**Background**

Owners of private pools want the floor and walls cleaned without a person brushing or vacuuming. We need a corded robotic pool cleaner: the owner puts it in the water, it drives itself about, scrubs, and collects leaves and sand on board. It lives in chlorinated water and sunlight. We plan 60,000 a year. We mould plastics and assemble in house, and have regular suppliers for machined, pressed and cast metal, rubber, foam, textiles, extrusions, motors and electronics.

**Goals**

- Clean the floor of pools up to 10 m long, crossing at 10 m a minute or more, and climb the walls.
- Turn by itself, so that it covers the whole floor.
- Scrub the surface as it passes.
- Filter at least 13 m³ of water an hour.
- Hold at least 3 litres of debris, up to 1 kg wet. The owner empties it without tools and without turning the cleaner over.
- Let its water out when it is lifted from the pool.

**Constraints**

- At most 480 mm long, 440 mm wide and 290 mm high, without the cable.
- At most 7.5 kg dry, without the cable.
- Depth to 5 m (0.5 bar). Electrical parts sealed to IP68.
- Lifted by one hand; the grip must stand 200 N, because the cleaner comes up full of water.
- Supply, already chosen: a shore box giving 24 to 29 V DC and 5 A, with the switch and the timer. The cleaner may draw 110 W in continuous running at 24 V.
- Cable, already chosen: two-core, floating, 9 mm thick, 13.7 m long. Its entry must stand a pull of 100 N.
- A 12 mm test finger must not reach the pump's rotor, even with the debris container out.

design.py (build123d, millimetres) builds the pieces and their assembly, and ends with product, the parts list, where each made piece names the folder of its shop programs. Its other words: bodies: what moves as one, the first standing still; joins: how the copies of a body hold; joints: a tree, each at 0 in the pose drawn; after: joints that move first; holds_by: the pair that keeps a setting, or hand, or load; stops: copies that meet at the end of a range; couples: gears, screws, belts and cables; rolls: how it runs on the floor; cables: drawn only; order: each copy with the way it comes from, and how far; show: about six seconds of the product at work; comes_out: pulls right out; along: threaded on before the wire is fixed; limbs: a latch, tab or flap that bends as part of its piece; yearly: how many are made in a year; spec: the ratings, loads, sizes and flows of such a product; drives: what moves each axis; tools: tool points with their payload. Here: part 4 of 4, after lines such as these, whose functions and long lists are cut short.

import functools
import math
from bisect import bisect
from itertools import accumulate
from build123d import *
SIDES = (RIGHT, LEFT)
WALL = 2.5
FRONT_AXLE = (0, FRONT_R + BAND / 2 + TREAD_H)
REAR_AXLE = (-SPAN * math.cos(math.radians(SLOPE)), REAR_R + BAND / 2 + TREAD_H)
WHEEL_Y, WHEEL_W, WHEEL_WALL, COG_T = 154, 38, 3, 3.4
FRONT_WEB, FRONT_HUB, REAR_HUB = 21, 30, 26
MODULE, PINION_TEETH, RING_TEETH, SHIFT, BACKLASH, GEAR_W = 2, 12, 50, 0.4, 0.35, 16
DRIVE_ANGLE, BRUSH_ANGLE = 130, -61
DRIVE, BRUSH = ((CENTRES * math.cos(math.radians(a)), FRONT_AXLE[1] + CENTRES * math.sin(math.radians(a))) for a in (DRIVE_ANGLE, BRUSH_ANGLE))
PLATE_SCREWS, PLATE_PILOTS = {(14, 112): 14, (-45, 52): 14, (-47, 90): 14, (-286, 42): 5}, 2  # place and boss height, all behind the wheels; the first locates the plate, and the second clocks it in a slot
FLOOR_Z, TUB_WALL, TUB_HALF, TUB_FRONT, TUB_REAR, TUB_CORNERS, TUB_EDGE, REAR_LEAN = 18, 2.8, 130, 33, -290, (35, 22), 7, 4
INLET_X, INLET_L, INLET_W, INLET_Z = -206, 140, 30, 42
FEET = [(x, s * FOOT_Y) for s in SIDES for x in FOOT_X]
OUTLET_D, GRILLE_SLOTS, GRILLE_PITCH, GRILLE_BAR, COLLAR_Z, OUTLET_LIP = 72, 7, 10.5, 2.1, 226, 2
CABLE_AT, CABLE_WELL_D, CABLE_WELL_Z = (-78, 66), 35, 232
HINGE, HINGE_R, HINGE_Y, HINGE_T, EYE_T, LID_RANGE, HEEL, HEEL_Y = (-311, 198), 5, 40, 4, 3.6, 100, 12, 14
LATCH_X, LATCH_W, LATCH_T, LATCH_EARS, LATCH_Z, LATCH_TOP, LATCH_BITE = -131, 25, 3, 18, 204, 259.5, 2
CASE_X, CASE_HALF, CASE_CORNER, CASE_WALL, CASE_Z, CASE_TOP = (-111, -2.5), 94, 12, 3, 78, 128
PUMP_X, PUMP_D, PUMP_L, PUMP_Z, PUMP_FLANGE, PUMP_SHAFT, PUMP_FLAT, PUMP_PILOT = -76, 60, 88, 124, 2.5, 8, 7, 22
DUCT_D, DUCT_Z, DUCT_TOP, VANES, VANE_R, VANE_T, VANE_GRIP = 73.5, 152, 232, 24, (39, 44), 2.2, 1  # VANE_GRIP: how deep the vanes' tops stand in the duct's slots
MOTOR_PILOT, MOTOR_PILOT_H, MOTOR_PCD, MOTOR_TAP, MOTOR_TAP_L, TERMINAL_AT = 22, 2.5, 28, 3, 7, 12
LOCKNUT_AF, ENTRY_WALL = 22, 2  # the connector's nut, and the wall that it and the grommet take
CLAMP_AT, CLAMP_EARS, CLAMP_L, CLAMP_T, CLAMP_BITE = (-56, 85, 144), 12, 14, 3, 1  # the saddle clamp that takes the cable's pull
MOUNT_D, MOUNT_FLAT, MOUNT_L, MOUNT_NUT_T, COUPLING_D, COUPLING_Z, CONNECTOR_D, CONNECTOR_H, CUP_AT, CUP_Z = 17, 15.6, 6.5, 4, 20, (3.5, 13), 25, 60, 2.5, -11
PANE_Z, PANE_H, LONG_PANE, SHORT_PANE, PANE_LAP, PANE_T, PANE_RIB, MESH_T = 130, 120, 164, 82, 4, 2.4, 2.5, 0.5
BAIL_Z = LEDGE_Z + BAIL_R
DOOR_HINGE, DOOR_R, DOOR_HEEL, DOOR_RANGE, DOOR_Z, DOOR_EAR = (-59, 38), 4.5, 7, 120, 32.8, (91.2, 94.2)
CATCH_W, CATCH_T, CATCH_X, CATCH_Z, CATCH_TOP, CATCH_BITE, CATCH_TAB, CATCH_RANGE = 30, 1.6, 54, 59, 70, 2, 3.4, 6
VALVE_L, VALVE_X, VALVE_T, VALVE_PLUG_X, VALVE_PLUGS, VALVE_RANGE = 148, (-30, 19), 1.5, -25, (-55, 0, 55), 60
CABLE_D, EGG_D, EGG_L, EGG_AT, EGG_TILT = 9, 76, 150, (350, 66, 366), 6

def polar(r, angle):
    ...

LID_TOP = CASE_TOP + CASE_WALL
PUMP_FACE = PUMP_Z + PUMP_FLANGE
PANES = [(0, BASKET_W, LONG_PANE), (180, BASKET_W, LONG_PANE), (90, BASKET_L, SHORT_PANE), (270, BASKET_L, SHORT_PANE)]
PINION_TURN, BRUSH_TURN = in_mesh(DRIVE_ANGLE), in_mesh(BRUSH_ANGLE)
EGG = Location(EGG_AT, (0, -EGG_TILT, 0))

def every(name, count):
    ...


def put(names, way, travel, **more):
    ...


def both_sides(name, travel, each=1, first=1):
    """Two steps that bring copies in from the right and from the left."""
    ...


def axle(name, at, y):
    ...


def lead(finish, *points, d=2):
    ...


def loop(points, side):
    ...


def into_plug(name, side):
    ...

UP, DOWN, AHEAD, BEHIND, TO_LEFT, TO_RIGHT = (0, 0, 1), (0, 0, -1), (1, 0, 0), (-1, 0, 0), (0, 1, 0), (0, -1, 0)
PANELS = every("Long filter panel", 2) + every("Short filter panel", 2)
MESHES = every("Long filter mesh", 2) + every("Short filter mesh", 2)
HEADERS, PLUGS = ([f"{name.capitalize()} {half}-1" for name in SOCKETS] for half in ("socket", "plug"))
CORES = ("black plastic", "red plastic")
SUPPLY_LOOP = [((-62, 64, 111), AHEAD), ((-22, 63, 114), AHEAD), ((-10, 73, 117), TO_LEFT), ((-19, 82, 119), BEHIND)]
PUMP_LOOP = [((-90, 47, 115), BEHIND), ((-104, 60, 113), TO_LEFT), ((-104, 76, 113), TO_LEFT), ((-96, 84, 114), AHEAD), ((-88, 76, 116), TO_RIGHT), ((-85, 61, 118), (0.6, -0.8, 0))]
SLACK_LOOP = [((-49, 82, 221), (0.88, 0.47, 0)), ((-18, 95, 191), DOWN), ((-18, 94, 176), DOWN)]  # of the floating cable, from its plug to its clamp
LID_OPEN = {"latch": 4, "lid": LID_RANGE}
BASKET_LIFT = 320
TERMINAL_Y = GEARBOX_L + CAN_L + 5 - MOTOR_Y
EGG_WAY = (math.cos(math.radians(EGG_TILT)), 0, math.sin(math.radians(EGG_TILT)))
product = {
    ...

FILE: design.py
    "joints": [
        axle("drive", DRIVE, -CASE_HALF), axle("brush", BRUSH, 0),
        axle("right wheel", FRONT_AXLE, -WHEEL_Y - FRONT_HUB / 2), axle("left wheel", FRONT_AXLE, WHEEL_Y + FRONT_HUB / 2),
        axle("right idler", REAR_AXLE, -WHEEL_Y - REAR_HUB / 2), axle("left idler", REAR_AXLE, WHEEL_Y + REAR_HUB / 2),
        {"name": "pump", "type": "hinge", "on": "frame", "moves": "pump", "at": [PUMP_X, 0, PUMP_FACE], "axis": UP},
        {"name": "lid", "type": "hinge", "on": "frame", "moves": "lid", "at": [HINGE[0], 0, HINGE[1]], "axis": TO_RIGHT, "range": [0, LID_RANGE], "after": {"latch": 4}, "holds_by": "hand"},
        {"name": "basket", "type": "slide", "on": "frame", "moves": "basket", "at": [INLET_X, 0, INLET_Z], "axis": UP, "range": [0, BASKET_LIFT], "after": LID_OPEN, "comes_out": True, "holds_by": "hand"},
        {"name": "bail", "type": "hinge", "on": "basket", "moves": "bail", "at": [INLET_X, 0, BAIL_Z], "axis": TO_RIGHT, "range": [0, 180], "after": LID_OPEN, "holds_by": "hand"},
        {"name": "bottom", "type": "hinge", "on": "basket", "moves": "bottom", "at": [INLET_X + DOOR_HINGE[0], 0, DOOR_HINGE[1]], "axis": TO_LEFT, "range": [0, DOOR_RANGE],
         "after": {**LID_OPEN, "basket": BASKET_LIFT, "catch": CATCH_RANGE}, "holds_by": ["Basket bottom-1", "Basket frame-1"]},
    ],
    "limbs": [
        {"name": "latch", "of": "Lid latch-1", "box": [[-5, -LATCH_W / 2 - 1, LATCH_T + 1], [8, LATCH_W / 2 + 1, 70]], "at": [LATCH_X + 2, 0, LATCH_Z + LATCH_T + 1], "axis": TO_LEFT, "range": [0, 4]},
        {"name": "catch", "of": "Basket bottom-1", "box": [[CATCH_X - 4, -CATCH_W / 2 - 1, DOOR_Z + 0.5], [CATCH_X + 7, CATCH_W / 2 + 1, CATCH_TOP + 1]],
         "at": [INLET_X + CATCH_X + 1, 0, DOOR_Z + 0.5], "axis": TO_LEFT, "range": [0, CATCH_RANGE]},
        {"name": "valve", "of": "Inlet valve-1", "box": [[VALVE_PLUG_X + 6, -VALVE_L, -1], [VALVE_X[1] + 1, VALVE_L, 3]], "at": [INLET_X + VALVE_PLUG_X + 6, 0, INLET_Z + WALL + VALVE_T / 2], "axis": TO_RIGHT, "range": [0, VALVE_RANGE]},
    ],
    "stops": [{"joint": "lid", "at": LID_RANGE, "between": ["Lid-1", "Skirt-1"]}, {"joint": "bottom", "at": DOOR_RANGE, "between": ["Basket bottom-1", "Basket frame-1"]}],
    "couples": [
        {"follows": "right wheel", "drive": "drive", "ratio": PINION_TEETH / RING_TEETH, "between": ["Front wheel-1", "Drive pinion-1"]},
        {"follows": "brush", "drive": "right wheel", "ratio": RING_TEETH / PINION_TEETH, "between": ["Brush gear-1", "Front wheel-1"]},
        {"follows": "left wheel", "drive": "brush", "ratio": PINION_TEETH / RING_TEETH, "between": ["Front wheel-2", "Brush gear-2"]},
        {"follows": "right idler", "drive": "right wheel", "between": ["Rear wheel-1", "Front wheel-1"], "belt": "Track-1"},
        {"follows": "left idler", "drive": "left wheel", "between": ["Rear wheel-2", "Front wheel-2"], "belt": "Track-2"},
    ],
    "rolls": {"along": AHEAD, "wheels": []},
    "drives": [
        {"joint": "drive", "by": ["Gear motor-1", "Gear motor shaft-1"], "rated": 1.5, "peak": 3, "speed": 660},
        {"joint": "pump", "by": ["Pump motor-1", "Pump shaft-1"], "rated": 0.2, "peak": 0.4, "speed": 16800},
    ],
    "tools": [{"on": "Basket frame-1", "at": [INLET_X, 0, PANE_Z], "payload_kg": 1}],
    # Supply rails
    #   24 to 29 V DC, 5 A: from the shore box, which holds the switch and the timer and is left out, by the floating cable to the supply plug J1 and fuse F1.
    #   5 V, 20 mA: regulator U1, for the gate driver U6 and for U2.
    #   3.3 V, 10 mA: regulator U2, for the controller U3, the shunt's amplifier U7, the reference of bridge U5 and the tilt sensor U4, which finds the wall.
    # Drive motor, 1 A rated and 1.5 A limit: bridge U5, plug J2; the bridge reports the current, and the controller stops a drive that has jammed.
    # Pump motor, 3.2 A rated: transistor Q1, plug J3; its shunt tells when the pump draws air.
    # The controller steers by stopping the pump while the drive runs, and counts a turn by its time.
    # There is no brake, encoder or stop button: switching the shore box off cuts both drives.
    "cables": [
        {"d": CABLE_D, "finish": "#0a62d8 rubber", "through": [["frame", at, way] for at, way in [  # only the first metre of 13.7 m
            ((*CABLE_AT, LID_TOP + 42), UP), ((*CABLE_AT, LID_TOP + CONNECTOR_H), UP), *SLACK_LOOP,
            *[((CLAMP_AT[0] - s * CLAMP_L / 2, *CLAMP_AT[1:]), BEHIND) for s in SIDES], ((-92, CLAMP_AT[1], 173), UP), ((-86, 76, 201), (0.33, -0.45, 0.83)),
            ((*CABLE_AT, CABLE_WELL_Z - 2 * ENTRY_WALL), UP), ((*CABLE_AT, CABLE_WELL_Z + 4), UP), ((CABLE_AT[0] + 11, CABLE_AT[1], 258), (0.77, 0, 0.64)), ((-14, CABLE_AT[1], 286), (0.9, 0, 0.44)), ((60, CABLE_AT[1], 313), (0.96, 0, 0.27)),
            (tuple((EGG * Pos(X=-EGG_L / 2)).position), EGG_WAY), (EGG_AT, EGG_WAY), (tuple((EGG * Pos(X=EGG_L / 2)).position), EGG_WAY), ((462, CABLE_AT[1], 340), DOWN), ((440, CABLE_AT[1], 130), (-0.15, 0, -1))]]},
        # The leads that come from the case's lid have a loop, so that they can be plugged with the lid held aside
        *[lead(finish, ((CABLE_AT[0] + s * CUP_AT, CABLE_AT[1], LID_TOP + CUP_Z), DOWN), *loop(SUPPLY_LOOP, s), into_plug("supply", -s))
          for s, finish in zip(SIDES, CORES[::-1])],
        *[lead(finish, ((DRIVE[0] + s * TERMINAL_AT, TERMINAL_Y, DRIVE[1]), TO_LEFT), ((DRIVE[0] + s * 9, TERMINAL_Y + 7, DRIVE[1] + 9), UP), into_plug("drive", s), d=1.8)
          for s, finish in zip(SIDES, CORES)],
        *[lead(finish, ((PUMP_X + s * 2, PUMP_D / 2 + 2, PUMP_FACE - 9.5), TO_LEFT), *loop(PUMP_LOOP, s), into_plug("pump", s)) for s, finish in zip(SIDES, CORES)],
    ],
    "order": [
        {"group": "gear motor", "steps": [{"put": ["Gear motor-1", "Gear motor shaft-1"]}, put("Motor plate-1", TO_RIGHT, 30), put(every("Motor screw", 4), TO_RIGHT, 30)]},
        {"group": "board", "steps": [{"put": ["Control board-1"]}, put(HEADERS, UP, 10)]},
        # The bearing is pressed on from the motor's end, to a stop of the press, so that it never passes over the seals' track
        {"group": "drive shaft", "steps": [{"put": ["Drive shaft-1"]}, put(["Bearing inner ring-1", "Bearing outer ring-1"], TO_LEFT, 30)]},
        {"group": "pump", "steps": [
            {"put": ["Case lid-1"]}, put("Pump seal-1", UP, 25), put("Pump seal-2", UP, 25), put(["Pump motor-1", "Pump shaft-1"], DOWN, 60), put(every("Pump screw", 4), DOWN, 100),
            put("Socket ring-1", UP, 35), put("Cable socket-1", UP, 45), put("Socket nut-1", DOWN, 95),
            put("Impeller-1", UP, 20), put("Impeller screw-1", UP, 15), put("Outlet duct-1", UP, 30), put(every("Duct screw", 4), UP, 95)]},
        {"group": "motor unit", "steps": [
            {"put": ["Motor case-1"]}, put("@gear motor", UP, 55), put("@drive shaft", TO_RIGHT, 45),
            put("Cross pin-1", (math.cos(math.radians(PINION_TURN)), 0, math.sin(math.radians(PINION_TURN))), 40), put("Drive seal-1", TO_RIGHT, 30), put("Drive seal-2", TO_RIGHT, 30),
            put("@board", UP, 45), put(every("Board screw", 4), UP, 50), put(PLUGS, UP, 40), put("Desiccant-1", UP, 50),
            put("Case ring-1", UP, 10), put("@pump", UP, 100), put(every("Case screw", 10), UP, 20)]},
        {"group": "brush", "steps": [{"put": ["Brush tube-1"]}, put("Brush sleeve-1", TO_RIGHT, 255), *both_sides("Brush adapter", 25), *both_sides("Brush bush", 45)]},
        {"group": "hood", "steps": [
            {"put": ["Skirt-1"]}, put("Nose-1", UP, 140), put(every("Nose screw", 4), DOWN, 130),
            put("Lid latch-1", UP, 50), put(every("Latch screw", 2), UP, 70)]},
        *[{"group": f"panel {k}", "steps": [{"put": [mesh]}, put(panel, (*polar(1, math.radians(turn)), 0), 10)]} for k, (panel, mesh, (turn, *_)) in enumerate(zip(PANELS, MESHES, PANES), 1)],
        {"group": "bottom", "steps": [{"put": ["Basket bottom-1"]}, put("Inlet valve-1", UP, 25)]},
        {"group": "basket", "steps": [
            {"put": ["Basket frame-1"]}, *[{"put": [f"@panel {k}"], "path": [[*polar(-8, math.radians(turn)), 0], [0, 0, 165]]} for k, (turn, *_) in enumerate(PANES, 1)],
            put("Basket handle-1", UP, 20), *both_sides("Bail pin", 14), put("@bottom", DOWN, 35), *both_sides("Bottom pin", 22)]},
        {"put": ["Chassis-1"]}, put(every("Suction strip", 2), DOWN, 12), put("Drain flap-1", BEHIND, 25), put("Ballast-1", UP, 170), put(every("Ballast screw", 2), DOWN, 15),
        put("Right side plate-1", TO_RIGHT, 25), put("Left side plate-1", TO_LEFT, 25), *both_sides("Plate screw", 50, len(PLATE_SCREWS)),
        put("Trim float-1", UP, 180), put("@motor unit", UP, 180), put(every("Unit screw", len(FEET)), DOWN, 65), put("Top float-1", UP, 105),
        put("Cable plug-1", UP, 120), put("Cable clamp-1", UP, 100), put(every("Clamp screw", 2), UP, 100),
        put("@brush", (math.cos(math.radians(BRUSH_ANGLE)), 0, math.sin(math.radians(BRUSH_ANGLE))), 90),
        *both_sides("Brush holder", 60), *both_sides("Holder screw", 55, 2), *both_sides("Brush gear", 35), *both_sides("Gear screw", 30),
        put("Drive pinion-1", TO_RIGHT, 80), put("Pinion screw-1", TO_RIGHT, 70),
        *both_sides("Wheel bush", 40), *both_sides("Front wheel", 40), *both_sides("Track", 45), *both_sides("Rear wheel", 45),
        *both_sides("Retaining disc", 20), *both_sides("Retaining disc", 20, first=3), *both_sides("Wheel screw", 30), *both_sides("Wheel screw", 30, first=3),
        *both_sides("Front cap", 30), *both_sides("Rear cap", 25),
        put("@hood", UP, 150), put(every("Skirt screw", 4), UP, 95), put("Handle-1", UP, 70), put(every("Handle screw", 2), UP, 80),
        put("Impeller cover-1", UP, 90), put(every("Cover screw", 2), UP, 60), put("Cable grommet-1", UP, 40), put("@basket", UP, 245),
        {"put": ["Lid-1"], "path": [[-2.5, 0, 0.5], [0, 0, 85]]}, *both_sides("Lid pin", 16),
        put("Cable float-1", TO_LEFT, 20), put("Cable float-2", TO_RIGHT, 20),
    ],
    "show": [
        {"move": {"roll": 364, "drive": 1200, "pump": 5400}, "seconds": 2.2, "steady": True},
        {"move": {"roll": 0, "drive": 0, "pump": 10800}, "seconds": 2.2, "steady": True},
        {"move": {"latch": 4}, "seconds": 0.2}, {"move": {"lid": LID_RANGE}, "seconds": 0.8}, {"move": {"bail": 90}, "seconds": 0.4}, {"move": {"basket": 240}, "seconds": 1},
    ],
    "spec": {
        "size": [None, 400, None], "volts": 24, "watts": 110,
        "ip": 68,  # of the motor unit: all the rest floods
        "grams": 6500,  # an estimate of the dry mass without cable
        # The bore is that of one of the grille's fourteen openings
        "flows": [{"of": "water", "bar": 0.1, "in": [INLET_X, 0, FLOOR_Z + 3], "out": [PUMP_X + GRILLE_PITCH, OUTLET_D / 4, DUCT_TOP + 12], "open": {"valve": VALVE_RANGE}, "bore": 7}],
        "loads": [
            {"on": "Handle-1", "newtons": 200, "way": UP}, {"on": "Basket handle-1", "newtons": 30, "way": UP}, {"joint": "drive", "newton_metres": 3},
            {"on": "Cable clamp-1", "newtons": 100, "way": UP},
            {"in": "Motor case-1", "bar": 0.5},  # it presses from outside, at a depth of 5 m
        ],
    },
}
